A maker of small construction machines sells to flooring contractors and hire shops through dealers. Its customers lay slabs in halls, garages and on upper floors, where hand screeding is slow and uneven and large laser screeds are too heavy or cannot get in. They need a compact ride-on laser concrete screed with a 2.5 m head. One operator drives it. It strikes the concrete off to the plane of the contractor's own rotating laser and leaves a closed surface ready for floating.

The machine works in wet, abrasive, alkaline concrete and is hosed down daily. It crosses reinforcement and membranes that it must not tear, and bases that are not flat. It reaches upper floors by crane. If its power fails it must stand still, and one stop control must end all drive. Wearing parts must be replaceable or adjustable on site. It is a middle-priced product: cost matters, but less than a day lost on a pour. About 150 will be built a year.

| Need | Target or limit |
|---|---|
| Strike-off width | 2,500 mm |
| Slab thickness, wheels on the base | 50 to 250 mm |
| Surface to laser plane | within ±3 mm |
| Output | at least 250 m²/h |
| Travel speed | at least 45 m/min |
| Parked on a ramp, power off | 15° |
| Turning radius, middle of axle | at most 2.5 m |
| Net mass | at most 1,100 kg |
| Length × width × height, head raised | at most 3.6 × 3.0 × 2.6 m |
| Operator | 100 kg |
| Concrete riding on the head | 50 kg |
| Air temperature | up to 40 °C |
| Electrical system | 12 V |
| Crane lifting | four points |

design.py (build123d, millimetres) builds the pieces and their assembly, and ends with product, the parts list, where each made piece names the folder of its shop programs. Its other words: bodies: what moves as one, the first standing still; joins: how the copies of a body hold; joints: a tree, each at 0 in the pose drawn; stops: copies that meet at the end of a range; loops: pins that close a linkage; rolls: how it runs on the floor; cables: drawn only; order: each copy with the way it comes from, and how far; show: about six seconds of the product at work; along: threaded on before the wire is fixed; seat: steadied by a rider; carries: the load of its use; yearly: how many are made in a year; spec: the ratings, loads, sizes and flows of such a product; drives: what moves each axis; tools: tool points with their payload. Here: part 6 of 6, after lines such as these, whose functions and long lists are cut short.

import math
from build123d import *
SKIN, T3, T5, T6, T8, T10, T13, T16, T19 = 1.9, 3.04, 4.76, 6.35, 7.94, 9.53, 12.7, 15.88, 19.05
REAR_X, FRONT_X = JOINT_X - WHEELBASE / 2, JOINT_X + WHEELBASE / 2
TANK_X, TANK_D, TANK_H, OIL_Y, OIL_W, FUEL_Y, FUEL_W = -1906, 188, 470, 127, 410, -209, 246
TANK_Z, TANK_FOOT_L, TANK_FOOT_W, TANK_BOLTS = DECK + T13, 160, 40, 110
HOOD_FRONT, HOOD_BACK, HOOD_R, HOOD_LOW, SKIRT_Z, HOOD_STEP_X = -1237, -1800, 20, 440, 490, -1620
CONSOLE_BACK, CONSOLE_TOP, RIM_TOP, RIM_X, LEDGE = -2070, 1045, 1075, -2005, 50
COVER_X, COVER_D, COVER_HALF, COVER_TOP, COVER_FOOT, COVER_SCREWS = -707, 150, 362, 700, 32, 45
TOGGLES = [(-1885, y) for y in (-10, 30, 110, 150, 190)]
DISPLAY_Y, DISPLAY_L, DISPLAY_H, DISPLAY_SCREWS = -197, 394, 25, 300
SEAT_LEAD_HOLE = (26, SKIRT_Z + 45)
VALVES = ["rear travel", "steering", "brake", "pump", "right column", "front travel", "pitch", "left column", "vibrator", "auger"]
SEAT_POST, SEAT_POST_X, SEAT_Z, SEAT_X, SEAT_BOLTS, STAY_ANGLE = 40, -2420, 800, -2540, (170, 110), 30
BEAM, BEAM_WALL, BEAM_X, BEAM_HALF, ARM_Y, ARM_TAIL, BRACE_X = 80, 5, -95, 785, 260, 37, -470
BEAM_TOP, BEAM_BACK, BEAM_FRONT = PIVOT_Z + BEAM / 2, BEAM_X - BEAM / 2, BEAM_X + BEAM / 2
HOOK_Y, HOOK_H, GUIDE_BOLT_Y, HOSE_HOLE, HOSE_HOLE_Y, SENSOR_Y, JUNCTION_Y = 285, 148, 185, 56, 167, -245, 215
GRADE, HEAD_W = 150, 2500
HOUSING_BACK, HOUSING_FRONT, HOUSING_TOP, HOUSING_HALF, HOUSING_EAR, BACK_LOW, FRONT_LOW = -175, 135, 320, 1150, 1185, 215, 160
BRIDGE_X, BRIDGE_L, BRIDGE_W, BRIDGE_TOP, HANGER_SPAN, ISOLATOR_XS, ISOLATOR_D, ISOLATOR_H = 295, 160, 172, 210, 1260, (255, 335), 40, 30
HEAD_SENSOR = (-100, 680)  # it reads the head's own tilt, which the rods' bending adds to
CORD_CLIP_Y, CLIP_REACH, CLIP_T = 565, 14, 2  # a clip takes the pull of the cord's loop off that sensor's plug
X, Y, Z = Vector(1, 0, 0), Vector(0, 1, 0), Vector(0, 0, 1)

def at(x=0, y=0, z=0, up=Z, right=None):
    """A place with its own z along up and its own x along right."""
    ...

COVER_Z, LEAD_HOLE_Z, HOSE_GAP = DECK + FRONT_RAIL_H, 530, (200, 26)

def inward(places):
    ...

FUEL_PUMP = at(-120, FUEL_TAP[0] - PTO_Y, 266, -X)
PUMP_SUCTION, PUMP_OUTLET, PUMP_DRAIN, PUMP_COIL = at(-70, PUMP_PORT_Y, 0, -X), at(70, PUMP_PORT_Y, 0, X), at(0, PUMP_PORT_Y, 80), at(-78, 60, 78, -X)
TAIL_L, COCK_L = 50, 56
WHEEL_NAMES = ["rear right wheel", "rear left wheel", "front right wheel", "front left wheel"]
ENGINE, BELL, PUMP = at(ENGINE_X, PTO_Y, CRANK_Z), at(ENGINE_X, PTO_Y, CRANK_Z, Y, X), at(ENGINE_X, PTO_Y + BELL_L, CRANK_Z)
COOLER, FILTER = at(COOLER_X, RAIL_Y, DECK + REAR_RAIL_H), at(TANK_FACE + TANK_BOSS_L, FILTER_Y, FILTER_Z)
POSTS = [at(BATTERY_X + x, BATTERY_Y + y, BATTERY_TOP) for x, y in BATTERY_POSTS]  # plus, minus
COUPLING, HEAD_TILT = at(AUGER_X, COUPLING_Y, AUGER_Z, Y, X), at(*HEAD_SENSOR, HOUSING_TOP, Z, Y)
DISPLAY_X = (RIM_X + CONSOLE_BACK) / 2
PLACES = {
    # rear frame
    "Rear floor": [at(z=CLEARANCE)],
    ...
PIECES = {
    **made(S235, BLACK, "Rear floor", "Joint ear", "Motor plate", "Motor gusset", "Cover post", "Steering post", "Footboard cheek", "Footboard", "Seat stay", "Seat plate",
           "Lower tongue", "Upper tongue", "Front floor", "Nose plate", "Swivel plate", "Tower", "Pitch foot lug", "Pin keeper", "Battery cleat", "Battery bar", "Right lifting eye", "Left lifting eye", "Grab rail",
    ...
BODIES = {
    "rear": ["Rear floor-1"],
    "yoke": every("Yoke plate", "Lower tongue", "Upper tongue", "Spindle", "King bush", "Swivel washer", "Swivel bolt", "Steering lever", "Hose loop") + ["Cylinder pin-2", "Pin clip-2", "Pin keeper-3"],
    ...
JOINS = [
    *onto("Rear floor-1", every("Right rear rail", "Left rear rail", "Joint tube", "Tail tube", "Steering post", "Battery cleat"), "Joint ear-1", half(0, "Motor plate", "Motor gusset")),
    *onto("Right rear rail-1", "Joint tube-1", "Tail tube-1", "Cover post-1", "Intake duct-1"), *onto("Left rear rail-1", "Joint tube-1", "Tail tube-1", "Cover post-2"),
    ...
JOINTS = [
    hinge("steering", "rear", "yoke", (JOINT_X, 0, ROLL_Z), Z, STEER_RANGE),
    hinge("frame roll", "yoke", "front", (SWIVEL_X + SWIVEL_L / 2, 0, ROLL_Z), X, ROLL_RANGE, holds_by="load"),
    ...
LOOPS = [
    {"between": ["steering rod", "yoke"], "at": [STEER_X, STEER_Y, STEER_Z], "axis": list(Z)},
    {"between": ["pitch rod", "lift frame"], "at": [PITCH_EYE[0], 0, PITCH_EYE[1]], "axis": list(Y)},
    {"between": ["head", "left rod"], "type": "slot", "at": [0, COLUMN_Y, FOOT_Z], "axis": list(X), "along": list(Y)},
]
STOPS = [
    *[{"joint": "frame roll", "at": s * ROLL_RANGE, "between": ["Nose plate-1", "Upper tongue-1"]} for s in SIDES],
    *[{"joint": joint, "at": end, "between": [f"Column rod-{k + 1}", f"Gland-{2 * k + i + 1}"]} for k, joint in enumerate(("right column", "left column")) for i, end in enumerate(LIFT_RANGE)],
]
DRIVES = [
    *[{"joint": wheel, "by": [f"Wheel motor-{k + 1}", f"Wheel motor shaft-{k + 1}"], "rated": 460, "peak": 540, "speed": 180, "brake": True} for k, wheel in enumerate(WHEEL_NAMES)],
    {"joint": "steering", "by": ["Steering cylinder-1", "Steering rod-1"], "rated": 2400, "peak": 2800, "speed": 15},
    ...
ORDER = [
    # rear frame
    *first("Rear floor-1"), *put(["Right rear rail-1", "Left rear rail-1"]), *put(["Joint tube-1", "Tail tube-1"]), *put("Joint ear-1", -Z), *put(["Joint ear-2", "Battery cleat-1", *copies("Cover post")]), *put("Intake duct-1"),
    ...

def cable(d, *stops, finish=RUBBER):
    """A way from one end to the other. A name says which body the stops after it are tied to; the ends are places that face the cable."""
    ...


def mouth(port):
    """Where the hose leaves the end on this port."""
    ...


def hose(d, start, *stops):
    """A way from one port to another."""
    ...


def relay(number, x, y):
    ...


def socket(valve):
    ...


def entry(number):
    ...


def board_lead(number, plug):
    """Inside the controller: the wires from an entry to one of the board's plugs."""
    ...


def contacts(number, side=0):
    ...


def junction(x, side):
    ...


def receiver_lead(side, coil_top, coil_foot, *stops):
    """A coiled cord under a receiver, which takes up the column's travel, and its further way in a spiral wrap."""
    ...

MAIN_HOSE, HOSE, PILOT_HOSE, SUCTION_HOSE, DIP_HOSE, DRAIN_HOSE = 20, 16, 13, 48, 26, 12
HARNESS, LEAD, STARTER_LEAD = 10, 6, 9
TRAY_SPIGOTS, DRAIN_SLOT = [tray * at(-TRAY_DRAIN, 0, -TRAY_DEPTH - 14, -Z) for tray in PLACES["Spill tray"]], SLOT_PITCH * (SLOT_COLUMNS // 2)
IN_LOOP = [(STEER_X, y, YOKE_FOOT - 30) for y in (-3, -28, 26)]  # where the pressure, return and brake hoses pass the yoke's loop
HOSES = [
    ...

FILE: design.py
    # brake release, from wheel to wheel; between the axles it bows in through the same loop
    hose(PILOT_HOSE, "rear block brake 1", (-1685, -15, 340), (-1655, -60, 270), (-1610, -170, 250), (-1630, -255, 275), "axle rear brake 1"),
    hose(PILOT_HOSE, "axle rear link 1", [REAR_X - 102, 0, 280], "axle rear link 2"),
    hose(PILOT_HOSE, "axle rear brake 2", (-1520, 248, 256), (-1420, 175, 235), (-1310, 60, 245), "yoke", IN_LOOP[2], "front", (-1045, 165, 245), (-930, 248, 275), "axle front brake 1"),
    hose(PILOT_HOSE, "axle front link 1", (-523, -140, 240), (-523, 140, 240), "axle front link 2"),
    # steering and pitch
    hose(PILOT_HOSE, "rear block steering 1", (-1589, 99, 435), (-1511, 83, 405), (-1465, 66, 333), (-1486, 84, 271), "steering 1"),
    hose(PILOT_HOSE, "rear block steering 2", (-1590, 105, 460), (-1540, 112, 394), (-1520, 118, 310), (-1480, 135, 265), "steering 2"),
    hose(PILOT_HOSE, "front block pitch 1", (-560, -80, 439), (-512, -110, 466), "pitch 1"),
    hose(PILOT_HOSE, "front block pitch 2", (-541, -57, 503), (-461, -109, 546), "pitch 2"),
    # columns
    hose(PILOT_HOSE, "front block right column 1", (-500, -175, 470), "lift frame", (-300, -165, 580), (-230, -200, 715), (-110, -400, 740), "column right valve 1"),
    hose(PILOT_HOSE, "front block right column 2", (-510, -160, 505), "lift frame", (-320, -150, 610), (-240, -180, 735), (-110, -400, 765), "column right valve 2"),
    hose(PILOT_HOSE, "column right valve 3", "column top 1"),
    hose(PILOT_HOSE, "front block left column 1", (-500, 65, 465), "lift frame", (-330, 55, 570), (-230, 70, 725), (-150, 300, 775), (-50, 460, 755), "column left valve 1"),
    hose(PILOT_HOSE, "front block left column 2", (-510, 70, 500), "lift frame", (-350, 65, 600), (-245, 80, 745), (-150, 320, 795), (-50, 470, 790), "column left valve 2"),
    hose(PILOT_HOSE, "column left valve 3", "column top 2"),
    # vibrator: over the crossbeam
    hose(HOSE, "front block vibrator 1", (-496, 112, 466), "lift frame", (-325, 104, 580), (-193, 108, 718), [-20, 105, 760], "head", [380, 130, 670], (451, 126, 578), (409, 114, 448), "vibrator 1"),
    hose(HOSE, "front block vibrator 2", (-509, 118, 500), "lift frame", (-346, 123, 593), (-205, 122, 724), [-20, 125, 770], "head", [380, 155, 690], (436, 154, 620), (414, 148, 511), "vibrator 2"),
    # auger: through the crossbeam
    hose(HOSE, "front block auger 1", (-490, 155, 464), "lift frame", (-284, 115, 560), [-133, 167, 647], (-81, 273, 652), [-95, 785, 647], "head", [0, 1130, 600], (48, 1337, 616), (51, 1398, 569), (51, 1409, 516), (50, 1388, 473), (49, 1318, 434), (49, 1238, 390), "auger 1"),
    hose(HOSE, "front block auger 2", (-499, 176, 504), "lift frame", (-290, 141, 586), [-133, 165, 665], (-84, 272, 670), [-95, 785, 667], "head", [-15, 1140, 615], (12, 1342, 616), (16, 1405, 570), (15, 1417, 515), (12, 1395, 471), (9, 1321, 434), (9, 1239, 391), "auger 2"),
    # the pump's case drain; dip hose, fuel line, the spill trays' drains and the throttle cable
    cable(PILOT_HOSE, "rear", mouth("pump drain 1"), PLACES["Drain tail"][0] * at(z=30)),
    cable(8, "rear", at(TANK_X, FUEL_Y + 40, TANK_Z + 20), (-1895, -150, 770), PLACES["Fuel pickup"][0] * at(z=-30, up=-Z)),
    cable(12, "rear", PLACES["Fuel pickup"][0] * at(z=COCK_L), ENGINE * FUEL_PUMP),
    cable(DRAIN_HOSE, "rear", TRAY_SPIGOTS[0], (-1985, 285, 925), (-2030, 300, 840), (-2022, 312, 680), [CONSOLE_BACK - 1, DRAIN_SLOT, 590], (-2102, 320, 530), at(-2105, 330, 380)),
    cable(DRAIN_HOSE, "rear", TRAY_SPIGOTS[1], (-1995, -215, 925), (-2030, -260, 840), (-2022, -305, 680), [CONSOLE_BACK - 1, -DRAIN_SLOT, 590], (-2102, -320, 530), at(-2105, -330, 380)),
    cable(LEAD, "rear", contacts(3, 1), (-1882, -359, 864), (-1830, -325, 892), (-1789, -286, 890), (-1649, -221, 786), ENGINE * at(-45, -165, 200, -X)),
]

# Rails. 12 V, 26 A from the engine's charging coil and the 45 Ah battery, through the isolator. Starter: 12 V, 150 A, straight from the isolator.
# Switched 12 V: 30 A fuse and a 40 A relay, for ten coils at once, sensors and fan, 23.5 A. Its coil and that of the ignition relay, 0.3 A, are fed through key switch and stop button.
# Key off, stop button or a broken wire drops both: the valves close, the brakes go on, the pump goes to zero stroke, and the second relay's resting contact earths the ignition.
# Logic: 5 V, 0.3 A from the board's regulator. Sensors: 12 V, 1 A through the board's fuse.
# Each valve has a 3 A fuse and a high-side switch of its own, so that one fault opens none; the proportional coils, 1.5 A, are pulsed on their low sides, and those of the six axes by measured current.
# Entry 1: supply from the relay and the battery's minus. Entry 2: grade display with its keys (CAN).
# Entry 3: front harness: right column, front travel, pitch, left column, vibrator, auger.
# Entry 4: CAN to the junction box, and from there to both tilt sensors and both receivers, which are the columns' position sensors.
# Entry 5: rear harness: rear travel, steering, brakes, the pump's standby coil. The cooler's fan, 7 A, has its own thermostat; its two cores come from the relay and the battery's minus, and join at this harness's splice.
# Entry 6: inputs from the joystick, the five toggle switches and the seat switch, which join at a splice.
# Each line is one sheath with all its cores, and each entry seals on one sheath. Harnesses wear a glass-fibre sleeve by the muffler, and hoses a spiral guard at plate edges; neither is drawn
FRONT_SPLICE, REAR_SPLICE, SUPPLY_SPLICE, CONSOLE_SPLICE = at(-745, -6, 580), at(-1790, 60, 740), at(-1785, -185, 800), at(-1890, 110, 891, -X)
LEADS = [
    cable(STARTER_LEAD, "rear", POSTS[0] * at(0, 60, 9, Y), (-1800, -174, 625), (-1759, -153, 678), (-1691, -173, 629), ENGINE * at(-135, -150, 35, (-1, 0, 1), Y), finish="red rubber"),
    cable(STARTER_LEAD, "rear", POSTS[1] * at(z=18), (-1718, -110, 659), ENGINE * at(-118, -60, 40, -X)),
    cable(LEAD, "rear", POSTS[0] * at(0, 36, 32), (-1765, -275, 760), (-1760, -290, 860), (-1806, -330, 891), (-1870, -325, 920), contacts(1), finish="red rubber"),
    cable(LEAD, "rear", contacts(1, 1), (-1847, -272, 989), (-1888, -130, 944), contacts(0), finish="red rubber"),
    cable(4, "rear", contacts(0, 1), (-1887, -81, 962), (-1860, -140, 905), (-1790, -220, 888), (-1765, -300, 800), (-1770, -325, 760), relay(2, 1, -1), finish="red rubber"),
    cable(4, "rear", relay(2, 1, -1), (-1768, -330, 726), relay(1, 1, -1), finish="red rubber"),
    cable(4, "rear", relay(2, -1, 1), (-1800, -330, 712), relay(1, -1, 1)),
    cable(4, "rear", relay(1, -1, 1), (-1785, -320, 672), (-1760, -230, 640), (-1720, -180, 635), POSTS[1] * at(z=18)),
    cable(4, "rear", relay(2, -1, -1), (-1780, -310, 745), (-1750, -255, 710), (-1705, -243, 640), ENGINE * at(-118, -232, 66, -X)),
    cable(LEAD, "rear", POSTS[0] * at(0, 36, 32), (-1722, -285, 665), (-1762, -318, 686), relay(1, 1, 1), finish="red rubber"),
    cable(LEAD, "rear", relay(1, -1, -1), (-1790, -290, 705), (-1788, -205, 745), *inward([SUPPLY_SPLICE]), finish="red rubber"),
    cable(LEAD, "rear", POSTS[1] * at(z=18), (-1750, -175, 700), *inward([SUPPLY_SPLICE])),
    cable(8, "rear", SUPPLY_SPLICE, (-1790, -176, 866), (-1813, -151, 887), (-1840, -119, 904), entry(1)),
    cable(LEAD, "rear", contacts(1, -1), (-1939, -288, 959), (-1873, -261, 901), (-1797, -264, 893), (-1736, -237, 754), (-1709, -211, 646), ENGINE * at(-135, -205, 35, (-1, 0, 1), Y)),
    cable(LEAD, "rear", entry(2), (-1880, -70, 895), (-2000, -97, 960), at(DISPLAY_X, DISPLAY_Y + 100, RIM_TOP, -Z)),
    cable(HARNESS, "rear", entry(3), (-1837, -22, 905), (-1786, -23, 872), (-1741, -10, 779), (-1640, 15, 700), [-1400, 20, 655], (-1320, 80, 595), (-1240, 100, 560), "front", (-1100, 80, 575), (-920, 30, 545),
          [COVER_X - COVER_D / 2, -6, LEAD_HOLE_Z], *inward([FRONT_SPLICE])),
    *[cable(LEAD, "front", FRONT_SPLICE, (-745, 0.55 * socket(valve).position.Y, 606 + abs(socket(valve).position.Y) / 3.5), socket(valve)) for valve in VALVES[4:]],
    cable(7, "rear", entry(4), (-1832, 22, 899), (-1795, 20, 882), (-1740, 10, 790), (-1640, 28, 710), [-1398, 32, 665], (-1320, 95, 598), (-1240, 112, 560), "front", (-1100, 95, 575), (-920, 45, 545),
          [COVER_X - COVER_D / 2, 7, LEAD_HOLE_Z], [COVER_X + COVER_D / 2, 7, LEAD_HOLE_Z], (-560, 40, 560), "lift frame", (-380, 20, 620), (-230, 20, 720), (-135, 85, 733), junction(-1, -1)),
    cable(LEAD, "lift frame", at(BEAM_X - 46, JUNCTION_Y, BEAM_TOP + 38, -X), (-175, 170, 715), (-175, -150, 712), at(BEAM_X - 44, SENSOR_Y, BEAM_TOP + 34, -X)),
    cable(LEAD, "lift frame", junction(-1, 1), (-125, 420, 712), [-148, 560, 690], "head", (-205, 450, 580), (-175, 385, 420), (-120, 439, 335),
          *[(HEAD_SENSOR[0], CORD_CLIP_Y + along, HOUSING_TOP + CLIP_T + LEAD / 2) for along in (-40, -8, 8)], (-101, 595, 327), HEAD_TILT * at(-44, 0, 34, -X)),
    *receiver_lead("right", (-115, -730, 1450), (-115, -663, 1265), (-112, -578, 1120), "lift frame", (-105, -445, 930), (-95, -305, 812), (-65, -120, 735), junction(1, -1)),
    *receiver_lead("left", (-115, 737, 1450), (-115, 717, 1240), (-115, 675, 995), "lift frame", (-110, 550, 815), (-85, 420, 742), junction(1, 1)),
    cable(HARNESS, "rear", entry(5), (-1839, 66, 907), (-1802, 65, 878), (-1779, 62, 842), REAR_SPLICE),
    *[cable(LEAD, "rear", *inward([REAR_SPLICE]), ((REAR_SPLICE.position + socket(valve).position) / 2 + Z * 10), socket(valve)) for valve in VALVES[:3]],
    cable(LEAD, "rear", *inward([REAR_SPLICE]), (-1760, 95, 680), (-1680, 150, 645), PUMP * PUMP_COIL),
    cable(4, "rear", relay(1, -1, -1), (-1788, -310, 715), (-1770, -200, 750), (-1780, 10, 772), REAR_SPLICE, finish="red rubber"),
    cable(4, "rear", POSTS[1] * at(z=18), (-1725, -130, 700), (-1770, 10, 768), REAR_SPLICE),
    cable(LEAD, "rear", *inward([REAR_SPLICE]), (-1755, 80, 695), (-1660, 150, 690), (-1610, 230, 710), COOLER * at(-60, -62, 185, -Y)),
    cable(HARNESS, "rear", entry(6), (-1857, 110, 901), *inward([CONSOLE_SPLICE])),
    cable(LEAD, "rear", CONSOLE_SPLICE, (-1955, 85, 940), contacts(2)),
    *[cable(4, "rear", CONSOLE_SPLICE, (-1945, (y + 110) / 2, 935), at(x, y, CONSOLE_TOP - SKIN - 24, -Z)) for x, y in TOGGLES],
    cable(LEAD, "rear", CONSOLE_SPLICE, (-2006, 73, 888), (-2040, 33, 804), (-2012, 30, 571), [CONSOLE_BACK + 22, 26, SKIRT_Z + 48], [CONSOLE_BACK - 1, *SEAT_LEAD_HOLE], [CONSOLE_BACK - 22, 26, SKIRT_Z + 41], (-2112, 26, 511), (-2120, 26, 470),
          [-2122, 26, 415], [-2170, 28, 378], [-2260, 29, 370], [-2345, 30, 378], [-2400, 32, 420], [-2410, 32, 580], [-2410, 34, 720], [-2440, 85, 770], at(SEAT_X + 65, 100, SEAT_Z + T6 + 14, -Z)),
]
ENTRY_PLUGS = [["supply"], ["display"], VALVES[4:], ["sensors"], VALVES[:4], ["console"]]
CABLES = HOSES + LEADS + [board_lead(k + 1, plug) for k, plugs in enumerate(ENTRY_PLUGS) for plug in plugs]


product = {
    "name": "Ride-on laser concrete screed, 2.5 m head",
    "yearly": 150,
    "pieces": PIECES,
    "bodies": BODIES,
    "joins": JOINS,
    "joints": JOINTS,
    "stops": STOPS,
    "loops": LOOPS,
    "drives": DRIVES,
    "rolls": {"along": list(X), "wheels": [[name, f"Tyre-{k + 1}"] for k, name in enumerate(WHEEL_NAMES)]},
    "tools": [{"on": "Screed beam-1", "at": [BRIDGE_X, 0, GRADE], "payload_kg": 50}],  # an estimate of the concrete that rides on plow and beam
    "carries": [{"on": ["Seat-1"], "newtons": 1000}],
    "seat": "Seat-1",
    "cables": CABLES,
    "order": ORDER,
    "show": [
        {"move": {"right column": 190, "left column": 190, "head pitch": -6, "frame roll": 0}, "seconds": 1},
        {"move": {"steering": 18, "frame roll": 0, "roll": 300}, "seconds": 1},
        {"move": {"steering": -15, "frame roll": 0, "roll": 600}, "seconds": 1},
        {"move": {"steering": 0, "frame roll": 0, "head pitch": 0, "right column": -10, "left column": 20, "auger": 360, "vibrator": 1440}, "seconds": 1},
        {"move": {"roll": 0, "frame roll": 0, "right column": 0, "left column": 0, "auger": 2160, "vibrator": 7200}, "seconds": 2.5, "steady": True},
    ],
    "spec": {"grams": 920000, "volts": 12, "loads": [{"in": "Barrel-1", "bar": 140}],
             "flows": [{"of": "hydraulic oil", "bar": bar, "in": list((mouth(inlet) * at(z=-3)).position), "out": list((mouth(outlet) * at(z=-3)).position), "bore": 8}
                       for bar, inlet, outlet in ((140, "rear block inlet 1", "rear block outlet 1"), (5, "rear block outlet 2", "rear block inlet 2"))]},  # pressure and return through the rear block
}
